We run studies on lifting and overhead work, and we need our own seated upper-body exoskeleton: two powered arms for one person, on a base that drives forward, sideways and round on the spot. None of the machine's weight, or of the load, may rest on the rider. Partner labs want the same rig, so plan on 20 a year. We need torque and angle from every powered joint.

Each hand must hold 5 kg of hanging weights at full reach, and the powered joints should manage 120°/s. The arms go from 20° behind hanging to 140° up, bend 100° at the elbow, and follow the shoulder from 15° across the chest to 80° out. People differ, so give us at least 80 mm of adjustment in the upper arm, 80 mm in the forearm and 50 mm in shoulder height, set with hand tools. The seat takes 1,000 N. The base must fit in 1.1 x 1.1 m, weigh under 100 kg complete, without rider and weights, and do 0.8 m/s on level indoor floors. It runs at 48 V for two hours at 300 W average, off the mains.

Rider and bystander must both be able to stop it, to ISO 13850. If power dies the arms may not drop, a helper must be able to lower them, and the rider must get his arms out by himself. Moving parts should be covered or keep 25 mm apart, so that no finger is crushed. Aim for €30,000 in parts and outside work per machine. We'll repair and modify these ourselves, so they have to come apart sensibly.

The designer's answer:

## What the arms must hold

The lift joint sets the drive. At full reach the load hangs 350 + 300 + 70 = 720 mm from its axis: 5 × 9.81 × 0.72 = 35 N m. The arm adds about 17 N m (3.5 kg at 0.25 m, 1.5 kg at 0.6 m). Total: about 53 N m. The elbow needs 22 N m. The swing axis is upright, so weight puts no torque on it.

Both arms stretched forward bend the column by 2 × 9.81 × (5 × 0.97 + 11.5 × 0.33) = 170 N m.

## Layout choices

| Question | Chosen | Rejected | Why it loses |
|---|---|---|---|
| Who carries the arms | Column on a pedestal | Frame on the rider's back | Puts 23 kg of arms and 10 kg of load on him |
| Driving sideways | Four mecanum wheels | Four steered wheels | Eight motors instead of four |
| Joint gearing | Belt 1.5:1, then strain wave gear | Motor straight on the gear | 0.55 × 101 × 0.7 = 39 N m, far short of 53 |
| Shoulder | Driven swing axis on a free blade | Axis right above the shoulder | The drive stands in the raised arm's way |
| Upper arm length | Elbow drive on an arc | Straight guide | The housings collide at 250 mm |
| Torque reading | Gauged output flange | Motor current | Gear friction hides the load |

## One drive, six times

All six powered joints use one drive. The elbow's is oversized, but one housing at 120 a year, one spare and one board serve the cost aim better than two sizes.

A 0.55 N m motor through 101 × 36/24 = 151.5:1 at an assumed 65%, belt included, gives 54 N m; the drive is rated at 52, just under the worst hold, and at 100 for peaks. At 120°/s the motor turns at 3,030 rpm. With 0.12 N m/A and 1 ohm that takes 38 V of back-EMF and 5 V of resistance.

The brake sits on the motor shaft, where 0.6 N m becomes 91 N m at the joint. That holds the 53 N m with the power off.

Four spokes, 6 wide and 10 deep, carry the output torque at a radius of 22 mm. At 52 N m each takes 590 N, about 15 MPa of peak shear, which the gauges read.

## A shoulder away from its axis

The swing axis lies behind and outside the rider's shoulder, 182 mm from it. So it rides on a blade that turns freely on two 6004 bearings. The blade's axis is upright, so no weight turns it and it needs no drive. Blade and swing together point the arm from 30° in to 90° out.

## Shortening the arm without a clash

The elbow motor lies 150 mm back from the elbow, toward the lift drive. On a straight guide at 250 mm, with the arm 20° back, its centre is 100 × sin 44° = 69 mm from the lift housing's centreline. The two half widths need 90.

So the elbow drive slides in arc slots about a point 280 mm ahead of the arm. Its motor end swings forward as the arm shortens: the cant is 2° at 350 mm and 22° at 250 mm. Four M6 screws clamp it, and a sensor reports the cant. The forearm slides straight, under two M5 clamps.

Fingers need 25 mm between the housings. With the lift drive's motor end drooping 33° and the lift going from 25° back to 155° up, they would close to about 16 mm at the back stop and 7 mm at the worst upper corner. So the lift ends at 20° and 145°. That gives 7 + 10 × 2.2 = 29 mm at the upper corner, but only 21 at the back, so the motor end droops just 26°. At 250 mm and the back stop, the elbow motor's centre is then 124.6 mm from the lift axis and 69.5° from the lift housing's centreline. Less the half widths, 124.6 × sin 69.5° − 43 − 47.2 leaves about 26 mm.

Shoulder height moves 60 mm under two hand knobs. The parts above weigh about 26.5 kg, or 260 N; a 270 N gas spring carries them while the knobs are loose.

## The base under it

Wheelbase 720 and track 804 use most of the permitted square. The four wheel motors give 4 × 12/0.076 = 630 N; about 197 kg ramped at 1.5 m/s² needs 300 N. With the centre of mass about 150 mm ahead of the pedestal and 0.7 m up, each rear wheel carries about 57 kg at rest and 72 during that ramp, against 75 rated. A centre about 20 mm further back uses that up, so it must be worked out with the arms hanging, and stronger wheels or a gentler ramp chosen if need be.

Two 30 × 30 × 3 tubes carry the pedestal, 170 mm apart. With the rider 100 mm ahead of its centre and both arms stretched, the front one takes about 2.1 kN. That is some 170 MPa at its bolt holes, without the help of sleeves and deck. Dropping onto the seat can double the rider's 1.1 kN share: about 260 MPa, where the frame's S235 yields at 235. So both tubes are S355, which yields at 355. It is still the thinnest margin in the frame.

The battery holds 48 × 15 = 720 Wh and lies in the right deck box. Switchgear fills the left one.

## Stopping, lowering, getting out

A strapped rider cannot reach the deck, so each grip has a stop button. Bystanders have one at the rear, and the main switch. Six guarded buttons behind the back each free one joint, from a cell of their own. The same circuit shorts that motor's windings, so the arm should sink slowly. The cuff straps close on 6 cm² of hook tape, meant to tear open when the forearm pulls with about 100 N.

## Materials and processes at 20 machines

| Pieces | Material | Process and what it asks |
|---|---|---|
| Base frame | Mild steel S235; S355 under the pedestal | Sawn tube, welded; sleeves at through bolts |
| Deck, foot plate | Aluminium 6061-T6 | Laser cut, flat |
| Guards, hoods, lids | Aluminium 5052-H32 | Laser cut; bent where needed |
| Pedestal, columns | 6061-T6 | Sawn tube, welded; low stress near welds |
| Drive housings, arm bars, links | 6061-T6 | Milled; corners to suit the cutter |
| Motor cans, lids, gear bridges | 6061-T6 | Turned |
| Torque flanges | Aluminium 7075-T6 | Milled, bare under the gauges |
| Pivot posts, shafts | Steel C45 | Turned, blackened |
| Drive covers, shrouds, cuffs, hip housing | PA12 | Nylon powder printing; openings for the powder |

The steel frame lies low, where its weight steadies the base. At 120 housings a year a casting would still need every seat bored, and no cover repays a mould.

Gears, motors, brakes, joint encoders, wheels, wheel motors, battery and switchgear are bought.

## Threading the cable, then closing

One 7 mm trunk per arm runs from drive to drive through 11 mm hollow axes. Drives are therefore built open. Each arm is assembled aside, its trunk threaded and plugged in, and each cover goes on once its drive is wired. Four M3 screws open a drive again; at the lift drive the shroud comes off first. Slots in the arm lids let a key reach the length clamps.

## Check against the brief

| Target | Verdict |
|---|---|
| No weight on the rider | Met: arms and load hang on the column and the base |
| 5 kg a hand | Met for holding: at rest, 53 N m at full reach asks 53 / 151.5 = 0.35 N m of the motor's 0.55, and the gear bears 100. Its 52 is a life rating for turning, and leaves nothing for the rider's own arm; the wear from moving 53 must still be checked with its maker |
| 120°/s | Missed under full load on a low battery: it takes 38 + 5 = 43 V, and 13 cells end near 13 × 3 = 39. The motor needs a winding for a lower voltage; then to be tested |
| 20° back, 140° up | Met: 20° and 145° |
| Elbow 100° | Met: 135 − 22 = 113° at the shortest setting |
| Follow 15° in to 80° out | Missed: the arm points there, but past about 50° out it pulls on the cuff. The blade's pivot and length and the swing's range must be worked out afresh to reach 80°, perhaps at a cost in width, and tried on a mock-up |
| Adjustment | Met: 100, 100 and 60 mm |
| Seat 1,000 N | Met statically, 170 of 355 MPa, and about 260 after a drop; proof-load the first frame |
| 1.1 m square | Met: 986 × 910 mm |
| Under 100 kg | Met by estimate, 85 kg; to be weighed |
| 0.8 m/s | Met: 0.99 m/s |
| Sideways and on the spot | Met: four driven mecanum wheels, two of each hand |
| 48 V, two hours at 300 W | Met: 48 V battery, 720 Wh for 600, until age takes it below 600 / 720 = 83%; then it must be replaced |
| Torque and angle | Met: gauges and an absolute encoder at each driven joint |
| Stop, lowering, escape | To be tested, the stop with the slipping wheel brakes. ISO 13850 isn't shown yet: the stop circuit's performance level, at least c, must be worked out, and the buttons need yellow behind them |
| 25 mm finger gaps | Missed at the elbow: stops are shielded, and the drive housings keep about 26 mm at the back stop and 29 mm at the worst upper corner (estimates). But with the upper arm at its shortest, the fully bent elbow closes to about 14 mm from the end of the upper arm bar. That end, or the shortest setting, must be worked out afresh. Missed at the wheels too: they turn 15 mm behind the guards' 34 × 56 mm windows and 10 mm from the guards' ends, and the guards are open below, so they must be closed and brought down close to the floor |
| Comes apart for repair | Met for the drives: four screws open one, after two for the shroud at the lift drive |
| €30,000 | Not costed, which must be done from quotes before release; served by the common drive, the welded steel frame and no moulds |

Two more trade-offs. The elbow's straight-end stop must be moved one hole by hand for each of 330, 295 and 260 mm that the upper arm is set under, and someone can forget. The elbow could then be driven past straight. So after each change of length, with the cuff empty, the controller must run the elbow gently onto that stop and refuse to work if it sits in the wrong hole; this is still to be programmed. Even in the right hole, just above 330 mm, the stop lies 6 + 1.5 = 7.5° past straight (cant and overrun), so its holes must be set closer. The base is estimated to tip at 4.3 m/s² with the loads overhead, so the controller keeps to 1.5. An emergency stop shuts the wheel brakes without that ramp, so it has to be tested from low speed upward. Brakes that locked the wheels could tip the base, so these slip at 197 × 1.5 × 0.076 / 4 = 5.6 N m a wheel, or 5.6 / 20 = 0.28 N m at the motor. That stops the base in about 0.33 m, even with the power dead. Without a rider they give 197 × 1.5 / (85 + 10) = 3.1 m/s², so an empty base may be driven only with its arms hanging.

The model below still lacks six changes, and its release waits for them:

- for safety: finger gap at the elbow
- for safety: wheel guards
- for safety: yellow behind the stop buttons
- for safety: holes of the elbow's straight-end stop
- for the brief: shoulder blade
- for the brief: motor winding

design.py (build123d, millimetres) builds the pieces and their assembly, and ends with product, the parts list, where each made piece names the folder of its shop programs. Its other words: bodies: what moves as one, the first standing still; joins: how the copies of a body hold; joints: a tree, each at 0 in the pose drawn; stops: copies that meet at the end of a range; couples: gears, screws, belts and cables; rolls: how it runs on the floor; cables: drawn only; order: each copy with the way it comes from, and how far; show: about six seconds of the product at work; along: threaded on before the wire is fixed; carries: the load of its use; yearly: how many are made in a year; spec: the ratings, loads, sizes and flows of such a product; drives: what moves each axis; tools: tool points with their payload. Part 1 of 5:

FILE: design.py
"""Seated two-arm powered exoskeleton on a mecanum-wheeled base. +x is the rider's front, +y his left."""

import functools
import math

from build123d import *


def circle_of(count, radius, start=0, x=0):
    return [polar(radius, start + 360 * k / count, x) for k in range(count)]


def polar(radius, angle, x=0):
    return (x + radius * math.cos(math.radians(angle)), radius * math.sin(math.radians(angle)))


def corners(long, wide, x=0, y=0):
    return [(x + a * long / 2, y + b * wide / 2) for a, b in ((1, 1), (-1, 1), (-1, -1), (1, -1))]


def both_sides(*points):
    return [(x, side * y) for x, y in points for side in (1, -1)]


CLEAR = {3: 3.4, 4: 4.5, 5: 5.5, 6: 6.6, 8: 9}  # clearance drills, ISO 273 medium
SINK = {3: 6.8, 5: 11.3}  # countersinks for ISO 10642
SLIP, PRESS, LIGHT_PRESS = 0.04, 0.012, 0.008  # off the diameter of a spigot; on that of a bearing seat, m5 and k5
PIN_GRIP = 0.02  # the undersize reamer for a pressed m6 dowel
RIVET_NUTS, WASHER_T = {5: (7, 12), 6: (9, 14)}, {5: 1, 6: 1.6}  # body and length; ISO 7089
LEAD = 0.5  # lead-in chamfer
RIGHT, LEFT = -1, 1
SUPPLY_D, SIGNAL_D, TRUNK_D, CHOPPER_D = 10, 8, 7, 5  # cables, over their sheaths

# ---- Base ----
DECK_TOP, DECK_T, DECK_REAR, DECK_SEAM, DECK_FRONT, DECK_W, DECK_R = 160, 5, -290, 430, 690, 716, 8
DECK_UNDER = DECK_TOP - DECK_T
RAIL, RAIL_WALL, RAIL_R, RAIL_Y = 30, 3, 4, 337  # square tube
RAIL_Z = DECK_UNDER - RAIL / 2
CROSS_LONG = 2 * RAIL_Y - RAIL
CROSS_X = (-270, DECK_SEAM, 630)
DECK_SCREWS_X, FOOT_SCREWS_X, REAR_SCREWS_Y = (-240, -170, -130, 140, 405), (455, 670), (225, 300)
WHEEL_R, WHEEL_W, WHEEL_Y, WHEEL_X = 76, 70, 402, (-150, 570)
ROLLERS, ROLLER_CIRCLE, ROLLER_LONG, ROLLER_END_R, ROLLER_PIN = 8, 62, 66, 9.4, 6
MOTOR_PLATE_T, MOTOR_PLATE_LONG, MOTOR_PLATE_LOW = 6, 240, 36
MOTOR_PLATE_Y = RAIL_Y + RAIL / 2
GEARBOX_SQUARE, GEARBOX_PILOT, WHEEL_SHAFT, WHEEL_KEY = 62, 50, 14, 5  # size 60 planetary flange, DIN 6885 key
GEARBOX_HOLES, GEAR_MOTOR_LONG, WHEEL_SHOULDER, WHEEL_HUB_END = circle_of(4, 35, 45), 180, 14, 68
GUARD_T, GUARD_BEND, GUARD_LONG, GUARD_DEEP, GUARD_HIGH = 3, 4, 178, 97, 90
GUARD_Z = DECK_UNDER - GUARD_HIGH / 2 - WHEEL_R  # above the axle
GUARD_HOLES = corners(220, 36, 0, -12)
GUARD_WINDOWS, GUARD_WINDOW = (-50, 0, 50), (34, 56, 6)
BOX_REAR, BOX_FRONT, BOX_Y, BOX_W, BOX_HIGH, BOX_T, BOX_BEND = -120, 355, 272.5, 95, 112, 1.5, 2
BOX_RELIEF = (350, 3)  # air slot along the hood's lower edge
END_T, END_W, END_HIGH = 8, BOX_W - 2 * BOX_T - 0.1, BOX_HIGH - BOX_T - 0.3
END_X = (BOX_REAR + 2 + END_T / 2, BOX_FRONT - 2 - END_T / 2)
END_SIDE_Z, END_FOOT_Y, END_THREAD, END_FOOT_THREAD, END_VENT = (22, 88), (-30, 30), 12, 15, (30, 10, 92)
BOX_GLANDS, GLAND_THREADS, GLAND_PITCH = ((-26, 45), (0, 70), (26, 45)), (16, 20, 16), 1.5  # EN 60423
BATTERY, BATTERY_X = (380, 80, 98), 105
BATTERY_HOLES = corners(320, 50)
DIN_LONG, DIN_Z, DIN_HOLES, DIN_HIGH = 90, 55, (-10, 30), 7.5  # TS 35 rail, EN 60715, across the front of the left box
RELAY, RELAY_Y = (22.5, 99, 114.5), -33  # wide, across the rail, deep
DEVICE_SIZES = {"Base controller": (70, 60, 60), "Converter": (74, 74, 32), "Branch fuses": (50, 84, 35), "Precharge relay": (40, 24, 25), "Contactor": (40, 56, 58), "Fuse holder": (28, 60, 30)}
DEVICES = {"controller": ("Base controller", 5, 0), "converter": ("Converter", 82, 0), "branches": ("Branch fuses", 150, 0), "precharge": ("Precharge relay", 198, -32),
           "second": ("Contactor", 198, 14), "first": ("Contactor", 242, 14), "fuses": ("Fuse holder", 282, 14)}  # piece, x, y from the middle of the left box
CHOPPER, CHOPPER_SIZE, CHOPPER_HOLES = (392, 72), (44, 70, 30), corners(28, 40)  # under the deck, which cools it
CABLE_CLIP, CLIP_SIZE, CLIP_WAY = (322, 103), (14, 14, 20), (CHOPPER_D + 0.2, 15)
BRANCHES, FUSE_TOP, FUSE_PITCH, FUSE_Y = 7, (4, 11, 3), 6, -28  # mini blade fuses, ISO 8820-3
DECK_WAYS, DECK_WAY_D = ((320, -BOX_Y), (320, BOX_Y), (-53, BOX_Y)), 28
MAIN_SWITCH, SWITCH_PLATE, PANEL_HOLE = (190, -25), 64, 22.3  # 22 mm panel hole, IEC 60947-5-1
REAR_STOP, CHARGER, CHARGER_SIZE = (-232, -268), (-188, -308), (56, 44, 28)
CHARGER_HOLES = ((-18, 0), (18, 0))
HANDLE_SPAN, HANDLE_HIGH, HANDLE_FOOT = 150, 28, 7.5
HANDLE_X, HANDLE_Y = CROSS_X[0], RAIL_Y - HANDLE_SPAN / 2
LAMP_X, LAMP_Y, LAMP_SIZE = 666, 268, (36, 70, 28)
LAMP_HOLES, LAMP_WAY = ((0, -24), (0, 24)), 11

# ---- Pedestal, saddle and column ----
PEDESTAL, PEDESTAL_WALL, PEDESTAL_R, PEDESTAL_TOP = 140, 4, 6, 455
FLANGE, FLANGE_T, BEARER_X = 200, 8, 85
CRUSH_D, CRUSH_WALL = 12, 1.5
PEDESTAL_BOLTS_Y = (-85, -28, 28, 85)
PEDESTAL_BOLTS = [(side * BEARER_X, y) for side in (1, -1) for y in PEDESTAL_BOLTS_Y]
SEAT_T, SEAT = 12, ((-156, 36), (-134, 49), (-100, 49), (-80, 78), (90, 78), (185, 32))  # its left half
SEAT_TOP = PEDESTAL_TOP + SEAT_T
SADDLE_HOLES = both_sides((95, 45), (160, 22))
SADDLE_ROWS = ((8, 62, 30, 62), (24, 104, 10, 76), (60, 124, 1, 78), (110, 118, 0, 72), (160, 82, 0, 66), (210, 50, 2, 64), (255, 36, 10, 62), (275, 20, 26, 54))  # x, half width, bottom, top
COLUMN_X, COLUMN, COLUMN_WALL, COLUMN_R, COLUMN_TOP = -110, (40, 80), 3, 4, 930
FOOT_T, FOOT = 10, ((-44, 34), (-24, 47), (24, 47), (62, 38))
FOOT_BOLTS = both_sides((-32, 22), (48, 26))
COLUMN_LOW = SEAT_TOP + FOOT_T
KNOB_Z, HEIGHT_TRAVEL, KNOB_SLOT = (778, 882), 30, 8.4
MAST, MAST_LOW, MAST_TOP = (30, 70), 735, 1187  # the upper column
LINER_LOW, LINER_PLAY, LINER_BOND, COLLAR_HIGH = 715, 0.5, 0.4, 8
NUT_BAR = (16, 10, 140)
NUT_BAR_Z = sum(KNOB_Z) / 2
COLUMN_WAY_Z, MAST_WAY_Z, WAY_D, WAY_BORE, WAY_Y = 541, 1156, 25, 21, 10
GAS_SPRING_Y, GAS_ROD_D, GAS_TUBE, GAS_STUD = -9, 8, (19, 190), 9  # inside the column
CHEEK = ((-128, 602), (-72, 602), (-72, 566), (-158, 468), (-218, 468), (-218, 512))  # x, z
CHEEK_T, CHEEK_R, CHEEK_RIM, CHEEK_RECESS, CHEEK_RIB = 12, 5.5, 6, 2, (-157, 532)
CHEEK_SCREWS, HIP_SCREWS = ((-110, 582), (-110, 555)), ((-150, 565), (-206, 480))
HIP = ((-130.3, 596), (-130.3, 509), (-163, 471), (-215, 471), (-215, 511))
HIP_WALL, HIP_WAYS, HIP_WAY_D = 3, ((-184, -20), (-184, 0), (-184, 20)), 14
TERMINALS, TERMINALS_AT, TERMINALS_TILT = (24, 79.6, 24), (-156, 514), -135  # they face the hatch
HATCH_AT, HATCH, HATCH_LID, HATCH_SCREWS = 43, (54, 73), (78, 79, 1.5), corners(66, 56)  # in the rear slope
BELT_Z, BELT_HIGH, BELT_T, BELT_BEND, BELT_REAR, BELT_FRONT, BELT_HALF, BELT_GAP = 640, 60, 3, 85, -60, 280, 163, 20
BELT_TAB = (140, 50)  # hook and loop
BRACKET_REAR, BRACKET_W, BRACKET_HIGH, BRACKET_R = -148, 140, 64, 20
BRACKET_SCREWS, LUMBAR_SCREWS_Y = (-22, 22), 54
PAD = (140, 130, 48)  # wide, high, thick
STRAP_X, STRAP_W, STRAP_T, STRAP_LOW = 185, 20, 2, 195
BACK_LOW, BACK_HIGH, BACK_W, BACK_REAR, BACK_WALL, BACK_R = 1056, 126, 140, -178, 2.5, 24
BACK_PLATE_T, BACK_PLATE_BEND, BACK_PLATE_HIGH, BACK_PLATE_DEEP = 3, 4, 84, 46
BACK_PLATE_W = BACK_W - 2 * BACK_WALL - 0.6
BACK_Z = BACK_LOW + BACK_HIGH / 2
BACK_SCREWS_X, BACK_SCREWS_Z, BACK_PAD_Y = -122, (-26, 26), 47
CONTROLLER, CONTROLLER_Z, CONTROLLER_SCREWS = (30, 84, 70), 1099, (-22, 22)
DISTRIBUTOR, DISTRIBUTOR_SCREWS, DISTRIBUTOR_SEAT, SPACER_LONG = (18, 84, 24), (-28, 28), 6, 16
RELEASE_Y, RELEASE_Z, RELEASE_D = 30, (1132, 1110, 1088), 12  # the buttons that free swing, lift and elbow of each arm
RESERVE, RESERVE_AT, RESERVE_SCREWS, RESERVE_SEAT = (40, 20, 70), (53, 1107), (-25, 25), 6.5  # their own supply beside the upper column; its y and z
BACK_WAY, BACK_WAY_D = (-150, MAST_WAY_Z), 13

# ---- Shoulder blade, axis A0 ----
CROSSBAR_T = 15
CROSSBAR = ((-134, 48), (-84, 186), (-10, 186), (-10, 88), (-80, 30))  # the left half
# The blade floats, so that the arm follows the rider's shoulder, which lies 182 from the swing axis; blade and swing together sweep 30 in and 90 out
PIVOT_X, PIVOT_Y, BLADE_LONG, BLADE_RANGE, PARK_SWING = -50, 105, 225, (-50, 20), 20
BLADE_Z = MAST_TOP + CROSSBAR_T + 2
BLADE_T, BLADE_W, BLADE_END, BOSS_R, BOSS_HIGH, PIVOT_LIP = 14, 56, 108, 28, 46, 1.5
POST_D, PIVOT_BEARING_D, PIVOT_BEARING_W, POST_THREAD = 20, 42, 12, 20  # 6004 bearings
CAP_SCREWS, CAP_THREAD, CAP_FLANGE, CAP_HIGH = circle_of(4, 24.5, 45), 10, 4, 16
INDEX_R, INDEX_STEP, INDEX_D, INDEX_DEEP, INDEX_STROKE, INDEX_THREAD, KEY_HOLE = 66, 10, 6, 6, 7, (12, 1.5), 11
INDEX_HOLES = [polar(INDEX_R, a) for a in range(-PARK_SWING, PARK_SWING + 1, INDEX_STEP)]
PIVOT_LIP_D, BLADE_HEAD_SEAT = 36, 5.5
STOP_PIN_R, STOP_PIN_D, STOP_SLOT_DEEP = 34, 10, 5
POST_SPIGOT, POST_FLANGE_R, POST_FLANGE_T, POST_SCREWS, POST_WASHER = 25, 28, 8, circle_of(6, 21, 30), (26, 8.4, 5)  # the flange lies under the crossbar
POST_SEAT = MAST_TOP - BLADE_Z
POST_LOW = POST_SEAT - POST_FLANGE_T
POST = ((0, POST_LOW), (POST_FLANGE_R, POST_LOW, 1), (POST_FLANGE_R, POST_SEAT, 0.3), ((POST_SPIGOT - SLIP) / 2, POST_SEAT), ((POST_SPIGOT - SLIP) / 2, PIVOT_LIP, LEAD), (POST_D / 2, PIVOT_LIP),
        (POST_D / 2, BOSS_HIGH - 0.5, LEAD), (0, BOSS_HIGH - 0.5))  # radius, height, chamfer
SPACER_LOW, SPACER_TOP = PIVOT_LIP + PIVOT_BEARING_W, BOSS_HIGH - PIVOT_BEARING_W
PIVOT_SPACER = ((10.1, SPACER_LOW, LEAD), (13, SPACER_LOW, 0.3), (13, SPACER_TOP, 0.3), (10.1, SPACER_TOP, LEAD))
PIVOT_CAP = ((0, CAP_HIGH - 2), (17, CAP_HIGH - 2), (17, 0, LEAD), (BOSS_R, 0, 0.3), (BOSS_R, CAP_FLANGE, LEAD), (20, CAP_FLANGE), (20, CAP_HIGH, 2), (0, CAP_HIGH))

# ---- Drive: z = 0 on its inner face, the joint on the z axis, the motor toward +x ----
CENTRES, OUTPUT_R, MOTOR_R, BAND, WALL, FLOOR = 150, 49, 43, 44, 3.5, 5
TAPER = math.degrees(math.asin((OUTPUT_R - MOTOR_R) / CENTRES))
COVER_TOP, COVER_LIP, COVER_INSET, COVER_WALL, COVER_END = 66, 2, 19, 2.5, 147
COVER_SCREWS_ALONG, COVER_SCREW_Z, COVER_TAB = (62, 100), 37.5, (12, 6)
CAN_R, CAN_TOP, LID_TOP, CAN_WINDOW, CAN_LEAD_Z = 40, 72, 78, (26, 5), 51
CAN_SCREWS, CAN_THREAD, LID_HEAD_SEAT, CAN_LEAD_D = circle_of(4, 35, 45), 13, LID_TOP - 3.2, 5
JACK_HOLES = circle_of(2, 35, 90)
DECK_LEVEL, POCKET_R, BAY_END, MOTOR_BAY, BELT_WAY, CAN_SEAT_Z = 14, 5.5, 119, (72, 34), 39, 40
GEAR_D, GEAR_TOP, GEAR_OUT_D, GEAR_FACE, GEAR_MOUTH, SEAL_D = 90, 24, 70, -4, 56, 76  # size 20 hollow strain wave gear
GEAR_SCREWS, OUTPUT_SCREWS, OUTPUT_THREAD, GEAR_RATIO = circle_of(12, 41), circle_of(16, 31, 11.25), 6, 100  # all M3
BOARD_X, BOARD, BOARD_Z, BOARD_T, BOARD_R, BOARD_NOTCH = 83, (64, 76), 8, 1.6, 5, (16, 12)
BOARD_SCREWS, BOARD_BAY, BOARD_LEDGE = corners(54, 66), (BOARD[0] + 3, BOARD[1] + 3), 11
ENTRY_X, ENTRY_D, ENTRY_BORE = 108, 13, 10
SOCKETS = {"out": (-25.5, 1), "in": (-12.5, 1), "motor": (25.5, 22), "brake": (25, -11.5), "rotor": (24.5, -18.3), "ring": (-12, -33), "gauges": (8, -33), "length": (26, -25.1)}  # on the driver board
SENSOR_BAY_D, SENSOR_Z, SENSOR_BOARD, SENSOR_SCREWS, SENSOR_WAY = 40, 7, (22, 35), ((0, 13), (0, -13)), 16
BRAKE_D, BRAKE_HIGH, BRAKE_SCREWS, BRAKE_HUB_Z = 56, 14, circle_of(3, 24.5), 21
MOUNT_SCREWS, MOUNT_DOWELS, DOWEL_D, DOWEL_DEEP = corners(44, 32), ((0, 23.5), (0, -23.5)), 4, 6
STATOR_D, STATOR_Z, STACK, AIR_GAP_R, ROTOR_SEAT = 60, 53, 14, 18, 22
PULLEY_Z, PULLEY_W, BELT_PITCH, BELT_W, GEAR_TEETH, MOTOR_TEETH = 29.5, 11, 3, 9, 36, 24  # HTD 3M
PULLEY_MID = PULLEY_Z + PULLEY_W / 2
IDLER_TEETH, IDLER_AT, IDLER_TRAVEL, IDLER_NUT = 20, (33, -33), 3, (7, 2, 2.5)  # radius and angle; across flats, height, pocket
IDLER = polar(*IDLER_AT)
MOTOR_BEARING_Z, LID_BEARING_Z, ROTOR_LOW, ROTOR_SHAFT_D, FLAT = 42, 67, 13, 8, 0.5
INPUT_D, INPUT_BORE, INPUT_BEARING_D, INPUT_BEARINGS_Z, INPUT_COLLAR_Z = 20, 15, 32, (-3, 21), 17  # 6804 bearings
INPUT_COLLAR_R, INPUT_LIP_R, WAVE_LOW = 11.5, 14.5, 4
KEY_Z, KEY_W, KEY_LONG = 10, 3, 10  # DIN 6885 A
BRIDGE_TOP, BRIDGE_HEAD_SEAT, HEAD_POSTS, HEAD_POST_HIGH = 29, 26, [polar(26, 150), polar(26, 210)], SPACER_LONG
TUBE_D, TUBE_BORE, TUBE_LOW, TUBE_TOP, RING_Z, RING_SEAT, TUBE_BUSH = 13, 11, -21, 44, 41.5, 12.5, 6
CAN = ((9.5, 41, 0.3), (STATOR_D / 2 - SLIP / 2, 41, LEAD), (STATOR_D / 2 - SLIP / 2, BAND), (CAN_R, BAND, 0.3), (CAN_R, CAN_TOP, 0.3), (STATOR_D / 2 + SLIP / 2, CAN_TOP, LEAD),
       (STATOR_D / 2 + SLIP / 2, STATOR_Z), (28.5, STATOR_Z), (28.5, 48), (11, 48, LEAD), (11, MOTOR_BEARING_Z), (9.5, MOTOR_BEARING_Z))
LID = ((0, 74), (6.5, 74), (6.5, 72.7), (8, 72.7), (8, LID_BEARING_Z, LEAD), (10.5, LID_BEARING_Z, 0.3), (10.5, 70.5), (STATOR_D / 2, 70.5, LEAD), (STATOR_D / 2, CAN_TOP),
       (CAN_R, CAN_TOP, 0.3), (CAN_R, LID_TOP, 1), (0, LID_TOP))
ROTOR_SHAFT = ((0, ROTOR_LOW), (ROTOR_SHAFT_D / 2, ROTOR_LOW, 0.3), (ROTOR_SHAFT_D / 2, MOTOR_BEARING_Z - 1), (5 + LIGHT_PRESS / 2, MOTOR_BEARING_Z - 1, LEAD), (5 + LIGHT_PRESS / 2, 48), (6.5, 48), (6.5, STATOR_Z - 2.5),
               (12.5, STATOR_Z - 2.5, 0.3), (12.5, STATOR_Z - 0.5, 0.3), (ROTOR_SEAT / 2 - SLIP / 2, STATOR_Z - 0.5), (ROTOR_SEAT / 2 - SLIP / 2, 66, LEAD), (5.2, 66), (5.2, LID_BEARING_Z),
               (4 + LIGHT_PRESS / 2, LID_BEARING_Z), (4 + LIGHT_PRESS / 2, CAN_TOP, LEAD), (0, CAN_TOP))
ROTOR_FLAT, INPUT_FLAT, MAGNET_SEAT = (19, 39), (31, 39), (6.1, 1)
INPUT_R = (INPUT_D + PRESS) / 2
INPUT_SHAFT = ((INPUT_BORE / 2, INPUT_BEARINGS_Z[0], 0.3), (INPUT_R, INPUT_BEARINGS_Z[0], LEAD), (INPUT_R, INPUT_COLLAR_Z), (INPUT_COLLAR_R, INPUT_COLLAR_Z), (INPUT_COLLAR_R, INPUT_BEARINGS_Z[1]),
               (INPUT_R, INPUT_BEARINGS_Z[1]), (INPUT_R, PULLEY_Z + PULLEY_W, LEAD), (INPUT_BORE / 2, PULLEY_Z + PULLEY_W, 0.3))
BRIDGE_LOW = INPUT_BEARINGS_Z[1]
BRIDGE = ((INPUT_LIP_R, 28.25), (INPUT_BEARING_D / 2, 28.25), (INPUT_BEARING_D / 2, BRIDGE_LOW, LEAD), (GEAR_MOUTH / 2 - SLIP / 2, BRIDGE_LOW, LEAD), (GEAR_MOUTH / 2 - SLIP / 2, GEAR_TOP), (GEAR_D / 2, GEAR_TOP, 0.3),
          (GEAR_D / 2, BRIDGE_TOP, 0.3), (INPUT_LIP_R, BRIDGE_TOP))
CABLE_TUBE = ((TUBE_BORE / 2, TUBE_LOW, 0.3), (TUBE_D / 2, TUBE_LOW, 0.3), (TUBE_D / 2, RING_Z), (RING_SEAT / 2, RING_Z), (RING_SEAT / 2, TUBE_TOP, 0.2), (TUBE_BORE / 2, TUBE_TOP, 0.3))
FLANGE_R, FLANGE_TOP, FLANGE_LOW, LINK_FACE, PILOT_D, PILOT_HIGH = 37, -2.5, -15, -16, 20, 6
RIM_R, HUB_R, SPOKE_W, LOBE_R, WINDOW_R, FLANGE_BORE, HEAD_SEAT = 27, 17, 6, 5.4, 2.1, 11.5, -11
LINK_SCREWS, LINK_DOWEL, GAUGE_R, GAUGE_WAY, GAUGE_HOLE_Z = circle_of(4, HUB_R, 45), (14.5, 0), (HUB_R + RIM_R) / 2, (3, -13), -14.2
FLANGE_RELIEF, GAUGE_GROOVE = 2 * RIM_R + 0.6, (-HUB_R - 0.5, 0)
DOG_W, DOG_R, DOG_LOW, DOG_FILLET, OVERRUN = 8, 46.4, -11.5, 2.6, 1.5
STOP_R, STOP_INNER, STOP_OUTER, STOP_T, STOP_HOLE_ANGLES, BUFFER, BUFFER_R = 43, 38, 47, 12, range(15, 360, 30), (7, 6), 42.5
SHIELD_T = 2  # the shield that hides dog and stop is as wide on the swing drive as on the others
SHIELD = ((STOP_OUTER + 0.2, 0, 0.3), (OUTPUT_R, 0, LEAD), (OUTPUT_R, -STOP_T - SHIELD_T, 1.5), (FLANGE_R + 0.6, -STOP_T - SHIELD_T, 0.3), (FLANGE_R + 0.6, -STOP_T), (STOP_OUTER + 0.2, -STOP_T))

# ---- Arm ----
SWING_RANGE, LIFT_RANGE, ELBOW_RANGE, UPPER_RANGE, FORE_RANGE = (-10, 40), (-20, 145), (0, 135), (250, 350), (200, 300)
LIFT_AT, DROOP = (112, -64), 26  # ahead of and below the swing flange; more droop would bring the motor end within 25 mm of the elbow drive at the back stop
YOKE_T, YOKE_OFF, YOKE_W, YOKE_R = 12, BAND / 2, 68, 38
YOKE_SCREWS_X, YOKE_DOWELS_X, YOKE_THREAD, YOKE_HEAD_SEAT, WEB_DOWEL_DEEP = (-24, 0, 24), (-12, 12), 18, -6.5, 9
WEB, WEB_NOTCH = ((20, -72), (34, -12), (-36, -12), (-70, -108), (-40, -194), (-15, -194), (21, -148)), 22  # the notch clears the lift drive's cable bush
WEB_WINDOW, SHROUD_SCREWS = ((0, -46), 18), ((-33, -30), (-54, -88))
SHROUD_ROWS = ((-12.3, -36, 34, 37, 33), (-108, -70, 6, 52, 14))  # z, rear, front, outboard, corner
SHROUD_WALL, SHROUD_NOTCH = 2.5, (22, 18, -40)  # wide, deep, angle from the front
SHROUD_FLOOR_END = -36  # ahead of it the lift drive closes the shroud
HUB_W, HUB_BACK, HUB_POCKET, BAR_WEB, BAR_WALL, BAR_LID_T, LID_THREAD, SLOT_W = 50, 30, 44, 7, 6, 1.5, 9, 5.5
# The left upper arm, +y forward. The elbow drive slides on an arc: as the arm is shortened, its motor end swings forward and stays clear of the lift drive
GUIDE_CENTRE, GUIDE_CANT, GUIDE_W, KEY_SLOT_W = (sum(UPPER_RANGE) / 2, 280), 12, 6.2, 6  # the cant is the drive's at the middle length
GUIDE_CLAMPS = {309: (-30.8,), 323: (-34.3, -31.8, -29.5)}  # each slot's radius, and the angles of its clamp screws at the middle length
GUIDE_R = math.dist(GUIDE_CENTRE, (UPPER_RANGE[0], 0))
UPPER_REAR, UPPER_FRONT = -38, 62  # the widening starts close to the hub, to hold the slots
UPPER_ARM = ((-HUB_BACK, -HUB_W / 2), (150, -HUB_W / 2), (184, UPPER_REAR), (240, UPPER_REAR), (240, UPPER_FRONT), (68, UPPER_FRONT), (32, HUB_W / 2), (-HUB_BACK, HUB_W / 2))
UPPER_END, UPPER_HIGH, UPPER_CORNER, FORK_W = 200, 24, (180, 20), 11  # the corner is cut away for the elbow's collar
UPPER_LID_SIDES = ((0, 0.33), (0, 0.8), (2, 0.15), (4, 0.4), (4, 0.92), (6, 0.05), (7, 0.5))  # the sides that have a lid screw, and how far along
LENGTH_SENSOR, SENSOR_AT, SENSOR_GROOVE, SENSOR_LEAD_X = (110, 4.8, 3), (293.5, -31.2), (5, 3.2), -44  # on a chord beside the slots
LENGTH_MAGNET, MAGNET_R = (6, 3), 296  # on the elbow slide
SLIDE_T, SLIDE_LIP, SLIDE_PLAY, SLIDE_WAY = 10, (6, 7), 0.1, 18
LENGTH_SEAT = (LENGTH_MAGNET[0] + 0.1, LENGTH_MAGNET[1] + 0.2)
ELBOW_SLIDE = ((93, 31), (122, 37), (158, 38), (193, 25), (196, -12), (170, -38), (122, -40), (93, -31))
BLOCK_STEP, BLOCK_HOLES, BLOCK_END = 7.5, range(3, 15), 109  # the elbow's stop blocks, in degrees and steps from the dog
ELBOW_R, COLLAR_X, COLLAR, COLLAR_WAY = 39, (45, 53), (46, 32), (ENTRY_D, 16)  # the way for the cable: its diameter and height
FORE_WALL, FORE_SCREWS_Y = 8, 14
FORE_GROOVE, FORE_BEVEL = (4, 1), 2
COLLAR_SCREWS, COLLAR_THREAD = [(side * FORE_SCREWS_Y, z) for side in (-1, 1) for z in (12, 23)], 11
ELBOW_CAP_R, ELBOW_CAP_TOP, ELBOW_CAP_WALL, ELBOW_CAP_SCREWS = 38, 29, 2, both_sides((0, 30))
FORE_END, FORE_W, FORE_HIGH, FORE_CLAMPS = 245, 36, 28, (-85, -65)  # clamps from the wrist
FORE_LID_SCREWS = both_sides((160, FORE_SCREWS_Y), (236, FORE_SCREWS_Y))
FORE_SLOT = (FORE_RANGE[0] + FORE_CLAMPS[0], FORE_RANGE[1] + FORE_CLAMPS[1])
WRIST_SLIDE, WRIST_LIPS = (-93, 92), (-93, 30)
GRIP_X, GRIP_LONG, GRIP_D, GRIP_SCREWS, GRIP_THREAD, GRIP_BUTTON_THREAD, GRIP_WAY = 70, 125, 32, circle_of(3, 11.8), 14, 14, (10, 7)
GRIP = ((7.5, 0), (GRIP_D / 2, 0, LEAD), (GRIP_D / 2, GRIP_LONG, 2), (7.5, GRIP_LONG))
HOOK_T, PEG_AT, PEG_D, PEG_SEAT, PEG_LONG = 6, (GRIP_X, 56), 12, 8.6, 27.5
PEG = ((CLEAR[6] / 2, 0), (PEG_D / 2, 0, 0.3), (PEG_D / 2, PEG_SEAT), (10, PEG_SEAT, LEAD), (10, PEG_LONG, LEAD), (CLEAR[6] / 2, PEG_LONG))
POD_ENDS, POD_W, POD_NOSE, POD_OUT, POD_IN, POD_WALL, POD_R = (-100, 98), 70, (26, 52), -23, 22, 2.5, 11
POD_SCREWS = ((-45, 0), (35, 0))
CUFF_X, CUFF_W, CUFF_R, CUFF_T, CUFF_SHIFT, CUFF_GAP, CUFF_BASE = 73, 85, 55, 8, 3, 4, 6  # the outside is shifted toward the foot, where the wall is thickest
CUFF_WRAP = (-28, 160)  # from the foot round the outside of the elbow's bend; the inside of the bend is left to the strap
CUFF_FEET, CUFF_FOOT_W = ((-10, 1), (32, CUFF_W / 2)), 44  # the strap runs between them
CUFF_SCREWS = both_sides((-4, FORE_SCREWS_Y), (37, FORE_SCREWS_Y))
CUFF_BEAD, CUFF_VENT, CUFF_VENTS, CUFF_ROWS = (7, 2), (9, 5), range(30, 151, 10), (-24, -8, 8, 24)
LINER_T, CUFF_STRAP, STRAP_WRAP = 6, (30, 2, 16.5), (125, 415)  # wide, thick, x
TAPE_WRAP, TAPE_T = (140, 158), 1  # 6 cm2 of hook tape let go at about 50 N: a pull of 100 N frees the rider's forearm
CUFF_Z = CUFF_GAP + CUFF_T + CUFF_SHIFT + CUFF_R

POSE = {RIGHT: dict(blade=0, swing=-2, lift=112, upper=340, elbow=48, fore=280), LEFT: dict(blade=0, swing=38, lift=3, upper=340, elbow=24, fore=280)}


def swing_angle(value):
    """Where the output's dog points, counted from the motor's side of the drive."""
    return 90 + value


def lift_angle(value):
    return 90 - DROOP + value


def elbow_angle(value):
    return 180 + value


TRAVELS = {"Swing": (swing_angle, SWING_RANGE), "Lift": (lift_angle, LIFT_RANGE), "Elbow": (elbow_angle, ELBOW_RANGE)}
STOP_HOLES = [polar(STOP_R, a) for a in STOP_HOLE_ANGLES]


def stop_angles(kind):
    """Where the dog meets the buffers, just past the controller's range."""
    angle, limits = TRAVELS[kind]
    return angle(limits[0]) - OVERRUN, angle(limits[1]) + OVERRUN


def stop_screws(kind):
    """The holes of the ring that lie nearest to each end of the stop: two, or three for each block of the elbow."""
    first, last = stop_angles(kind)
    covered = sorted(last + (a - last) % 360 for a in STOP_HOLE_ANGLES if 19 < (a - last) % 360 < first + 360 - last - 19)
    count = 3 if kind == "Elbow" else 2
    return [polar(STOP_R, a) for a in covered[:count] + covered[-count:]]


def guide_angle(long):
    """How far the elbow drive has gone round its guide from the middle length."""
    return math.degrees(math.asin((long - GUIDE_CENTRE[0]) / GUIDE_R))


def on_guide(radius, angle):
    """A point of the left upper arm."""
    x, y = polar(radius, angle - 90, GUIDE_CENTRE[0])
    return x, y + GUIDE_CENTRE[1]


def on_slide(radius, angle):
    """The point of the elbow slide that lies there at the middle length."""
    return tuple(a - b for a, b in zip(polar(radius, 90 + GUIDE_CANT + angle), polar(GUIDE_R, 90 + GUIDE_CANT)))


UP, DOWN, FORE, AFT, PORT, STARBOARD = (0, 0, 1), (0, 0, -1), (1, 0, 0), (-1, 0, 0), (0, 1, 0), (0, -1, 0)
BASE = (Align.CENTER, Align.CENTER, Align.MIN)


# ---- Features that many pieces share ----
def moved(points, x=0, y=0):
    return [(a + x, b + y) for a, b in points]


def handed(points, side):
    return [(x, side * y) for x, y in points]


def facing(at, way):
    return Plane(origin=at, z_dir=way).location


def rounds(points, d, low, high, mode=Mode.ADD):
    with Locations(*[(x, y, low) for x, y in points]):
        Cylinder(d / 2, high - low, align=BASE, mode=mode)


def holes(points, d, low, high):
    rounds(points, d, low, high, Mode.SUBTRACT)


def cross_holes(mouths, d, deep):
    """mouths: (point, the way into the metal)."""
    with Locations(*[facing(at, way) for at, way in mouths]):
        Cylinder(d / 2, deep, align=BASE, mode=Mode.SUBTRACT)


def countersinks(mouths, d, bore):
    with Locations(*[facing(at, way) for at, way in mouths]):
        Cone(d / 2, bore / 2, (d - bore) / 2, align=BASE, mode=Mode.SUBTRACT)


def drill_points(mouths, d, deep):
    """Drilled holes with the cone that a 118 degree drill leaves under them."""
    cross_holes(mouths, d, deep)
    with Locations(*[facing(at, way) * Pos(0, 0, deep) for at, way in mouths]):
        Cone(d / 2, 0, 0.3 * d, align=BASE, mode=Mode.SUBTRACT)


def lead_in(d, z, way, x=0):
    countersinks([((x, 0, z), way)], d + 2 * LEAD, d)


def slab(long, wide, low, high, r=0, x=0, y=0, mode=Mode.ADD):
    with BuildSketch(Plane.XY.offset(low)) as plan:
        with Locations((x, y)):
            RectangleRounded(long, wide, r) if r else Rectangle(long, wide)
    extrude(plan.sketch, high - low, mode=mode)


def pocket(long, wide, low, high, r=0, x=0, y=0):
    slab(long, wide, low, high, r, x, y, Mode.SUBTRACT)


def slots(ends, ys, wide, low, high):
    for y in ys:
        with BuildSketch(Plane.XY.offset(low)) as plan:
            with Locations((sum(ends) / 2, y)):
                SlotCenterToCenter(ends[1] - ends[0], wide)
        extrude(plan.sketch, high - low, mode=Mode.SUBTRACT)


def arc_slot(r, ends, wide, low, high, centre=(0, 0)):
    with BuildSketch(Plane.XY.offset(low)) as plan:
        SlotArc(Edge.make_three_point_arc(*moved([polar(r, a) for a in (ends[0], sum(ends) / 2, ends[1])], *centre)), wide)
    extrude(plan.sketch, high - low, mode=Mode.SUBTRACT)


def outline(points, r=0, plane=Plane.XY, inset=0):
    """A polygon with rounded corners."""
    if sum(a[0] * b[1] - a[1] * b[0] for a, b in zip(points, [*points[1:], points[0]])) < 0:
        points = points[::-1]
    with BuildSketch(plane) as plan:
        Polygon(*points, align=None)
        if inset:
            offset(amount=-inset, kind=Kind.INTERSECTION)
        if r:
            fillet(plan.vertices(), r)
    return plan.sketch


def mirrored(half):
    return [*half, *[(x, -y) for x, y in reversed(half)]]


def chamfered(profile):
    """The corner points of a turned profile, its chamfers worked out."""
    points = []
    for before, (r, z, *size), after in zip([profile[-1], *profile], profile, [*profile[1:], profile[0]]):
        for other in (before, after) if size else ():
            share = size[0] / math.dist((r, z), other[:2])
            points.append((r + share * (other[0] - r), z + share * (other[1] - z)))
        points += [] if size else [(r, z)]
    return points


def turn(profile, mode=Mode.ADD):
    revolve(outline(chamfered(profile), plane=Plane.XZ), Axis.Z, mode=mode)


def tube(outer, bore, low, high):
    turn(((bore / 2, low), (outer / 2, low), (outer / 2, high), (bore / 2, high)))


def square_tube(size, wall, r, low, high):
    slab(*size, low, high, r)
    pocket(size[0] - 2 * wall, size[1] - 2 * wall, low, high, r - wall)


def strip(legs, thick, bend, plane=Plane.XY):
    """The section of a bent strip whose middle runs through the corner points legs."""
    with BuildSketch(plane) as section:
        with BuildLine():
            FilletPolyline(*legs, radius=bend + thick / 2)
            offset(amount=thick / 2, side=Side.LEFT, closed=True)
        make_face()
        with BuildLine():
            FilletPolyline(*legs, radius=bend + thick / 2)
            offset(amount=thick / 2, side=Side.RIGHT, closed=True)
        make_face()
    return section.sketch


def wrap(inner, thick, wide, start, end, x=0, mode=Mode.ADD):
    """A band round the x axis; its angles count from straight down."""
    plane = Plane(origin=(0, 0, 0), x_dir=FORE, z_dir=(0, math.cos(math.radians(start)), math.sin(math.radians(start))))
    revolve(outline(corners(wide, thick, x, inner + thick / 2), plane=plane), Axis.X, end - start, mode=mode)


# ---- Base ----
RAIL_HOLES = [((0, RAIL / 2, x), STARBOARD) for x in (HANDLE_X, *DECK_SCREWS_X, *FOOT_SCREWS_X)]
REAR_HOLES = [((0, RAIL / 2, side * y), STARBOARD) for side in (1, -1) for y in (HANDLE_Y - HANDLE_SPAN / 2, *REAR_SCREWS_Y)]
BEARER_HOLES = [((0, RAIL / 2, y), STARBOARD) for y in PEDESTAL_BOLTS_Y]


def make_side_rail():
    """Along z; +y is its top."""
    with BuildPart() as part:
        square_tube((RAIL, RAIL), RAIL_WALL, RAIL_R, DECK_REAR, DECK_FRONT)
        cross_holes(RAIL_HOLES, RIVET_NUTS[6][0], RAIL_WALL)
    return part.part


def make_cross_member():
    with BuildPart() as part:
        square_tube((RAIL, RAIL), RAIL_WALL, RAIL_R, -CROSS_LONG / 2, CROSS_LONG / 2)
    return part.part


def make_pedestal_bearer():
    with BuildPart() as part:
        add(make_cross_member())
        cross_holes(BEARER_HOLES, CRUSH_D + 0.2, RAIL)
    return part.part


def make_rear_member():
    with BuildPart() as part:
        add(make_cross_member())
        cross_holes(REAR_HOLES, RIVET_NUTS[6][0], RAIL_WALL)
    return part.part


def make_crush_sleeve():
    """Keeps a pedestal bolt from squeezing the hollow bearer."""
    with BuildPart() as part:
        tube(CRUSH_D, CRUSH_D - 2 * CRUSH_WALL, 0, RAIL)
    return part.part


def make_motor_plate():
    """The axle is the z axis."""
    top, low = DECK_UNDER - WHEEL_R - 4, MOTOR_PLATE_LOW - WHEEL_R
    half = MOTOR_PLATE_LONG / 2
    with BuildPart() as part:
        extrude(outline(((-half, top), (-half, -8), (-45, low), (45, low), (half, -8), (half, top)), 6), MOTOR_PLATE_T)
        holes([(0, 0)], GEARBOX_PILOT + 0.3, 0, MOTOR_PLATE_T)
        holes(GEARBOX_HOLES, CLEAR[5], 0, MOTOR_PLATE_T)
        holes(moved(GUARD_HOLES, 0, GUARD_Z), 5, 0, MOTOR_PLATE_T)
    return part.part


GUARD_HALF = (((GUARD_LONG - GUARD_T) / 2, GUARD_DEEP - GUARD_T / 2), ((GUARD_LONG - GUARD_T) / 2, GUARD_T / 2), (MOTOR_PLATE_LONG / 2, GUARD_T / 2))
GUARD_LEGS = [*[(-x, z) for x, z in reversed(GUARD_HALF)], *GUARD_HALF]


def make_wheel_guard():
    """z points away from the motor plate."""
    with BuildPart() as part:
        extrude(strip(GUARD_LEGS, GUARD_T, GUARD_BEND, Plane.XZ), GUARD_HIGH / 2, both=True)
        holes(GUARD_HOLES, CLEAR[5], 0, GUARD_T)
        for x in GUARD_WINDOWS:
            pocket(*GUARD_WINDOW[:2], GUARD_DEEP - GUARD_T, GUARD_DEEP, GUARD_WINDOW[2], x)
    return part.part


def device_holes(piece):
    """Two feet, on the longer of its middle lines."""
    long, wide, _ = DEVICE_SIZES[piece]
    return [(side * (long / 2 - 9), 0) if long >= wide else (0, side * (wide / 2 - 9)) for side in (1, -1)]


END_FEET = [(x, side * BOX_Y + y) for x in END_X for side in (RIGHT, LEFT) for y in END_FOOT_Y]
BATTERY_SCREWS = moved(BATTERY_HOLES, BATTERY_X, -BOX_Y)
DEVICE_SCREWS = [p for piece, x, y in DEVICES.values() for p in moved(device_holes(piece), x, BOX_Y + y)]
CHOPPER_SCREWS = [*moved(CHOPPER_HOLES, *CHOPPER), CABLE_CLIP]
DIN_SCREWS = [(y, DIN_Z) for y in DIN_HOLES]
HANDLE_SCREWS = both_sides((HANDLE_X, HANDLE_Y - HANDLE_SPAN / 2), (HANDLE_X, HANDLE_Y + HANDLE_SPAN / 2))
DECK_SCREWS = both_sides(*[(x, RAIL_Y) for x in DECK_SCREWS_X], *[(CROSS_X[0], y) for y in REAR_SCREWS_Y])
FOOT_SCREWS = both_sides(*[(x, RAIL_Y) for x in FOOT_SCREWS_X])
LAMP_SCREWS = [p for side in (RIGHT, LEFT) for p in moved(LAMP_HOLES, LAMP_X, side * LAMP_Y)]


def make_deck():
    with BuildPart() as part:
        slab(DECK_SEAM - 1 - DECK_REAR, DECK_W, 0, DECK_T, DECK_R, (DECK_SEAM - 1 + DECK_REAR) / 2)
        holes(DECK_SCREWS + HANDLE_SCREWS, CLEAR[6], 0, DECK_T)
        holes(PEDESTAL_BOLTS, CLEAR[8], 0, DECK_T)
        holes(END_FEET + BATTERY_SCREWS + DEVICE_SCREWS + moved(CHARGER_HOLES, *CHARGER), CLEAR[5], 0, DECK_T)
        holes(CHOPPER_SCREWS, CLEAR[5], 0, DECK_T)
        holes(DECK_WAYS, DECK_WAY_D, 0, DECK_T)
        holes([MAIN_SWITCH, REAR_STOP], PANEL_HOLE, 0, DECK_T)
    return part.part


def make_foot_plate():
    with BuildPart() as part:
        slab(DECK_FRONT - DECK_SEAM - 1, DECK_W, 0, DECK_T, DECK_R, (DECK_FRONT + DECK_SEAM + 1) / 2)
        holes(FOOT_SCREWS, CLEAR[6], 0, DECK_T)
        holes(LAMP_SCREWS, CLEAR[5], 0, DECK_T)
        holes(both_sides((LAMP_X, LAMP_Y)), LAMP_WAY, 0, DECK_T)  # lamp leads
    return part.part


HOOD_LEGS = (((BOX_T - BOX_W) / 2, 0), ((BOX_T - BOX_W) / 2, BOX_HIGH - BOX_T / 2), (BOX_W / 2, BOX_HIGH - BOX_T / 2))


def make_box_hood():
    """Outer side and top."""
    with BuildPart() as part:
        extrude(strip(HOOD_LEGS, BOX_T, BOX_BEND, Plane.YZ), (BOX_FRONT - BOX_REAR) / 2, both=True)
        pocket(BOX_RELIEF[0], BOX_W, 0, BOX_RELIEF[1])
        cross_holes([((x, -BOX_W / 2, z), PORT) for x in HOOD_SCREWS_X for z in END_SIDE_Z], CLEAR[4], BOX_T)
    return part.part


def make_box_side():
    high = BOX_HIGH - BOX_T - 0.2
    with BuildPart() as part:
        slab(BOX_FRONT - BOX_REAR, high, 0, BOX_T, 0, 0, high / 2)
        pocket(BOX_RELIEF[0], 2 * BOX_RELIEF[1], 0, BOX_T)
        holes([(x, z) for x in HOOD_SCREWS_X for z in END_SIDE_Z], CLEAR[4], 0, BOX_T)
    return part.part


HOOD_SCREWS_X = [x - (BOX_FRONT + BOX_REAR) / 2 for x in END_X]
END_SIDE_HOLES = [((side * END_W / 2, z, END_T / 2), (-side, 0, 0)) for side in (1, -1) for z in END_SIDE_Z]
END_FOOT_HOLES = [((y, 0, END_T / 2), PORT) for y in END_FOOT_Y]


def box_end():
    with BuildSketch() as plan:
        Rectangle(END_W, END_HIGH, align=(Align.CENTER, Align.MIN))
        fillet(plan.vertices().group_by(Axis.Y)[-1], BOX_BEND + 1)
    extrude(plan.sketch, END_T)
    cross_holes(END_SIDE_HOLES, 4, END_THREAD)
    cross_holes(END_FOOT_HOLES, 5, END_FOOT_THREAD)


def make_box_front():
    with BuildPart() as part:
        box_end()
        pocket(*END_VENT[:2], 0, END_T, 4, 0, END_VENT[2])
        holes(DIN_SCREWS, 5, 0, END_T)
    return part.part


def make_box_rear():
    with BuildPart() as part:
        box_end()
        for at, d in zip(BOX_GLANDS, GLAND_THREADS):
            holes([at], d, 0, END_T)
    return part.part


# ---- Pedestal and column ----
def make_pedestal_flange():
    with BuildPart() as part:
        slab(FLANGE, FLANGE, 0, FLANGE_T, 10)
        holes(PEDESTAL_BOLTS, CLEAR[8], 0, FLANGE_T)
        pocket(PEDESTAL - 30, PEDESTAL - 30, 0, FLANGE_T, 10)  # vents the weldment
    return part.part


def make_pedestal_tube():
    with BuildPart() as part:
        square_tube((PEDESTAL, PEDESTAL), PEDESTAL_WALL, PEDESTAL_R, DECK_TOP + FLANGE_T, PEDESTAL_TOP)
    return part.part


def make_seat_plate():
    with BuildPart() as part:
        extrude(outline(mirrored(SEAT), 10), SEAT_T)
        holes(moved(FOOT_BOLTS, COLUMN_X), 8, 0, SEAT_T)
        holes(SADDLE_HOLES, CLEAR[8], 0, SEAT_T)
    return part.part


def make_column_foot():
    with BuildPart() as part:
        extrude(outline(mirrored(FOOT), 10), FOOT_T)
        holes(FOOT_BOLTS, CLEAR[8], 0, FOOT_T)
        holes([(0, WAY_Y)], 12, 0, FOOT_T)  # drains the anodising bath
        holes([(0, GAS_SPRING_Y)], 6, 0, FOOT_T)
    return part.part


COLUMN_CHEEK_HOLES = [((x - COLUMN_X, side * COLUMN[1] / 2, z), (0, -side, 0)) for side in (1, -1) for x, z in CHEEK_SCREWS]
COLUMN_BELT_HOLES = [((-COLUMN[0] / 2, y, BELT_Z), FORE) for y in BRACKET_SCREWS]
COLUMN_WAY = [((-COLUMN[0] / 2, WAY_Y, COLUMN_WAY_Z), FORE)]


def knob_slots(wide, y, deep):
    with BuildSketch(Plane.XZ.offset(y)) as plan:
        with Locations(*[(0, z) for z in KNOB_Z]):
            SlotCenterToCenter(2 * HEIGHT_TRAVEL, wide, 90)
    extrude(plan.sketch, -deep, mode=Mode.SUBTRACT)


def make_lower_column():
    with BuildPart() as part:
        square_tube(COLUMN, COLUMN_WALL, COLUMN_R, COLUMN_LOW, COLUMN_TOP)
        knob_slots(KNOB_SLOT, COLUMN[1] / 2, COLUMN_WALL)
        cross_holes(COLUMN_CHEEK_HOLES + COLUMN_BELT_HOLES, RIVET_NUTS[5][0], COLUMN_WALL)
        cross_holes(COLUMN_WAY, WAY_D, COLUMN_WALL)
    return part.part


def make_column_liner():
    inside = [size - 2 * (COLUMN_WALL + LINER_BOND) for size in COLUMN]
    with BuildPart() as part:
        slab(*inside, LINER_LOW, COLUMN_TOP, 2.5)
        slab(COLUMN[0] + 2, COLUMN[1] + 2, COLUMN_TOP, COLUMN_TOP + COLLAR_HIGH, 5)
        chamfer(part.edges().group_by(Axis.Z)[-1], 2)
        pocket(MAST[0] + LINER_PLAY, MAST[1] + LINER_PLAY, LINER_LOW, COLUMN_TOP + COLLAR_HIGH, COLUMN_R)
        knob_slots(KNOB_SLOT + 2, COLUMN[1] / 2, 6)
    return part.part


MAST_KNOB_HOLES = [((0, -MAST[1] / 2, z), PORT) for z in KNOB_Z]
MAST_BAR_HOLE = [((0, -MAST[1] / 2, NUT_BAR_Z), PORT)]
MAST_CONTROLLER_HOLES = [((-MAST[0] / 2, -WAY_Y, CONTROLLER_Z + z), FORE) for z in CONTROLLER_SCREWS]
MAST_DISTRIBUTOR_HOLES = [((-MAST[0] / 2, y, MAST_WAY_Z), FORE) for y in DISTRIBUTOR_SCREWS]
MAST_WAY = [((-MAST[0] / 2, WAY_Y, MAST_WAY_Z), FORE)]


def make_upper_column():
    with BuildPart() as part:
        square_tube(MAST, COLUMN_WALL, COLUMN_R, MAST_LOW, MAST_TOP)
        cross_holes(MAST_KNOB_HOLES, CLEAR[8], COLUMN_WALL)
        cross_holes(MAST_BAR_HOLE, CLEAR[3], COLUMN_WALL)
        countersinks(MAST_BAR_HOLE, SINK[3], CLEAR[3])
        cross_holes(MAST_CONTROLLER_HOLES + MAST_DISTRIBUTOR_HOLES, 3, COLUMN_WALL)
        cross_holes(MAST_WAY, WAY_D, COLUMN_WALL)
    return part.part


NUT_BAR_HOLES = [(z - NUT_BAR_Z, 0) for z in KNOB_Z]

def make_nut_bar():
    with BuildPart() as part:
        slab(NUT_BAR[2], NUT_BAR[0], 0, NUT_BAR[1])
        holes(NUT_BAR_HOLES, 8, 0, NUT_BAR[1])
        holes([(0, 0)], 3, 0, NUT_BAR[1])
    return part.part


def on_crossbar(points):
    """Points of the two blade links, when these stand square."""
    return both_sides(*[(PIVOT_X + y, PIVOT_Y + x) for x, y in points])


BLADE_MOTOR_X, BLADE_SWING = BLADE_LONG - CENTRES, (BLADE_RANGE[1] - BLADE_RANGE[0]) / 2
PIVOTS, PIVOT_SCREWS, PLUNGERS = on_crossbar([(0, 0)]), on_crossbar(POST_SCREWS), on_crossbar([(INDEX_R, 0)])
STOP_PINS = on_crossbar([polar(STOP_PIN_R, sum(BLADE_RANGE) / 2)])
KEY_HOLES = on_crossbar([(BLADE_MOTOR_X + x, y) for x, y in MOUNT_SCREWS if x < 0])  # for the swing drives' screws


def make_crossbar():
    with BuildPart() as part:
        extrude(outline(mirrored(CROSSBAR), 12), CROSSBAR_T)
        holes(PIVOTS, POST_SPIGOT, 0, CROSSBAR_T)
        holes(PIVOT_SCREWS, 6, 0, CROSSBAR_T)
        holes(STOP_PINS, STOP_PIN_D - PIN_GRIP, 0, CROSSBAR_T)
        holes(PLUNGERS, INDEX_THREAD[0], 0, CROSSBAR_T)
        holes([(COLUMN_X, GAS_SPRING_Y)], CLEAR[6], 0, CROSSBAR_T)
        holes(KEY_HOLES, KEY_HOLE, 0, CROSSBAR_T)
    return part.part


def make_right_hip_cheek():
    with BuildSketch(Plane.XY.offset(CHEEK_T - CHEEK_RECESS)) as fields:
        add(outline(CHEEK, inset=CHEEK_RIM))
        with Locations(CHEEK_RIB):
            Rectangle(120, CHEEK_RIM, -45, mode=Mode.SUBTRACT)
        fillet(fields.vertices(), CHEEK_R)
    with BuildPart() as part:
        extrude(outline(CHEEK, CHEEK_R), CHEEK_T)
        extrude(fields.sketch, CHEEK_RECESS, mode=Mode.SUBTRACT)
        holes(CHEEK_SCREWS, CLEAR[5], 0, CHEEK_T)
        holes(HIP_SCREWS, CLEAR[3], 0, CHEEK_T)
    return part.part


def make_left_hip_cheek():
    right = make_right_hip_cheek()
    with BuildPart() as part:
        add(mirror(right, Plane.YZ, mode=Mode.PRIVATE))
    return part.part


HIP_SLOPE = math.degrees(math.atan2(HIP[0][1] - HIP[-1][1], HIP[0][0] - HIP[-1][0]))
HATCH_PLACE = Pos(*HIP[-1]) * Rot(0, 0, HIP_SLOPE) * Pos(HATCH_AT, 0, 0) * Rot(-90, 0, 0)
TERMINALS_PLACE = Pos(*TERMINALS_AT) * Rot(0, 0, TERMINALS_TILT)


def make_hip_housing():
    """Drawn in the plane of the cheeks: x forward, y up."""
    half = COLUMN[1] / 2
    with BuildPart() as track:  # for the terminals
        slab(TERMINALS[0] + 12, 9, -half, half, 0, 0, -0.5)
        slab(HIP_WALL, 22, -half, half, 0, -8, 12)
        pocket(TERMINALS[0] + 6.4, 2.4, -half, half, 0, 0, -1)
        pocket(TERMINALS[0] + 0.4, 4, -half, half, 0, 0, -4)
    with BuildPart() as part:
        extrude(outline(HIP, 2), half, both=True)
        extrude(outline(HIP, 1, inset=HIP_WALL), half, both=True, mode=Mode.SUBTRACT)
        rounds(HIP_SCREWS, 15, -half, half)
        add(TERMINALS_PLACE * track.part)
        with Locations(*[HATCH_PLACE * Pos(x, y, -7) for x, y in HATCH_SCREWS]):
            Cylinder(5, 7, align=BASE)
        with Locations(HATCH_PLACE):
            Box(*HATCH, 2 * HIP_WALL + 1, mode=Mode.SUBTRACT)
        with Locations(*[HATCH_PLACE * Pos(x, y, -7) for x, y in HATCH_SCREWS]):
            Cylinder(2, 7, align=BASE, mode=Mode.SUBTRACT)
        holes(HIP_SCREWS, 4, -half, half)
        cross_holes([((x, HIP[2][1], y), PORT) for x, y in HIP_WAYS], HIP_WAY_D, HIP_WALL)
        cross_holes([((HIP[0][0], COLUMN_WAY_Z, -WAY_Y), AFT)], WAY_D + 5, HIP_WALL + 1)
        extrude(outline(HIP, 2), half, both=True, mode=Mode.INTERSECT)
    return part.part


def make_hip_lid():
    with BuildPart() as part:
        slab(*HATCH_LID[:2], 0, HATCH_LID[2], 3)
        holes(HATCH_SCREWS, CLEAR[3], 0, HATCH_LID[2])
    return part.part


def make_belt_bracket():
    long, middle = BELT_REAR - BRACKET_REAR, (BELT_REAR + BRACKET_REAR) / 2 - COLUMN_X
    rear, front = middle - long / 2, middle + long / 2
    with BuildPart() as part:
        slab(long, BRACKET_W, -BRACKET_HIGH / 2, BRACKET_HIGH / 2, 0, middle)
        fillet([e for e in part.edges() if e.center().X < front - 1], BRACKET_R)
        pocket(COLUMN[0] + 0.8, COLUMN[1] + 0.8, -BRACKET_HIGH / 2, BRACKET_HIGH / 2, COLUMN_R, 0.4)
        pocket(18, 76, -BRACKET_HIGH / 2, BRACKET_HIGH / 2 - 3, 4, front - 15)
        cross_holes([((rear, y, 0), FORE) for y in BRACKET_SCREWS], CLEAR[5], -rear)
        cross_holes([((rear, y, 0), FORE) for y in BRACKET_SCREWS], 11, -rear - COLUMN[0] / 2 - 6)
        cross_holes([((rear, side * LUMBAR_SCREWS_Y, 0), FORE) for side in (1, -1)], CLEAR[6], long)
        cross_holes([((rear, side * LUMBAR_SCREWS_Y, 0), FORE) for side in (1, -1)], 13, long - 8)
    return part.part


BELT_LEGS = mirrored(((BELT_FRONT - BELT_T / 2, BELT_GAP / 2), (BELT_FRONT - BELT_T / 2, BELT_HALF - BELT_T / 2), (BELT_REAR + BELT_T / 2, BELT_HALF - BELT_T / 2)))


def make_waist_belt():
    with BuildPart() as part:
        extrude(strip(BELT_LEGS, BELT_T, BELT_BEND), BELT_HIGH / 2, both=True)
        cross_holes([((BELT_REAR, s * LUMBAR_SCREWS_Y, 0), FORE) for s in (1, -1)], CLEAR[6], BELT_T)
    return part.part


def make_belt_tab():
    with BuildPart() as part:
        slab(*BELT_TAB, 0, STRAP_T, 10)
    return part.part


def make_hanging_strap():
    with BuildPart() as part:
        slab(STRAP_W, BELT_Z + BELT_HIGH / 2 - 10 - STRAP_LOW, 0, STRAP_T, 4, 0, (BELT_Z + BELT_HIGH / 2 - 10 + STRAP_LOW) / 2)
    return part.part


BACK_FRONT = COLUMN_X + MAST[0] / 2
BACK_SCREWS = [((BACK_SCREWS_X - BACK_FRONT, side * BACK_W / 2, z), (0, -side, 0)) for side in (1, -1) for z in BACK_SCREWS_Z]
RELEASE_HOLES = [((BACK_REAR - BACK_FRONT, side * RELEASE_Y, z - BACK_Z), FORE) for side in (1, -1) for z in RELEASE_Z]
RESERVE_HOLES = [((0, RESERVE_AT[0], RESERVE_AT[1] + z - BACK_Z), FORE) for z in RESERVE_SCREWS]
BACK_LEGS = mirrored([(x, (BACK_PLATE_W - BACK_PLATE_T) / 2) for x in (BACK_PLATE_T - BACK_PLATE_DEEP, BACK_PLATE_T / 2)])


def make_back_plate():
    """x = 0 is the front of the upper column."""
    with BuildPart() as part:
        extrude(strip(BACK_LEGS, BACK_PLATE_T, BACK_PLATE_BEND), BACK_PLATE_HIGH / 2, both=True)
        cross_holes([((0, s * BACK_PAD_Y, 0), FORE) for s in (1, -1)], CLEAR[6], BACK_PLATE_T)
        cross_holes(BACK_SCREWS + RESERVE_HOLES, 3, 8)
    return part.part
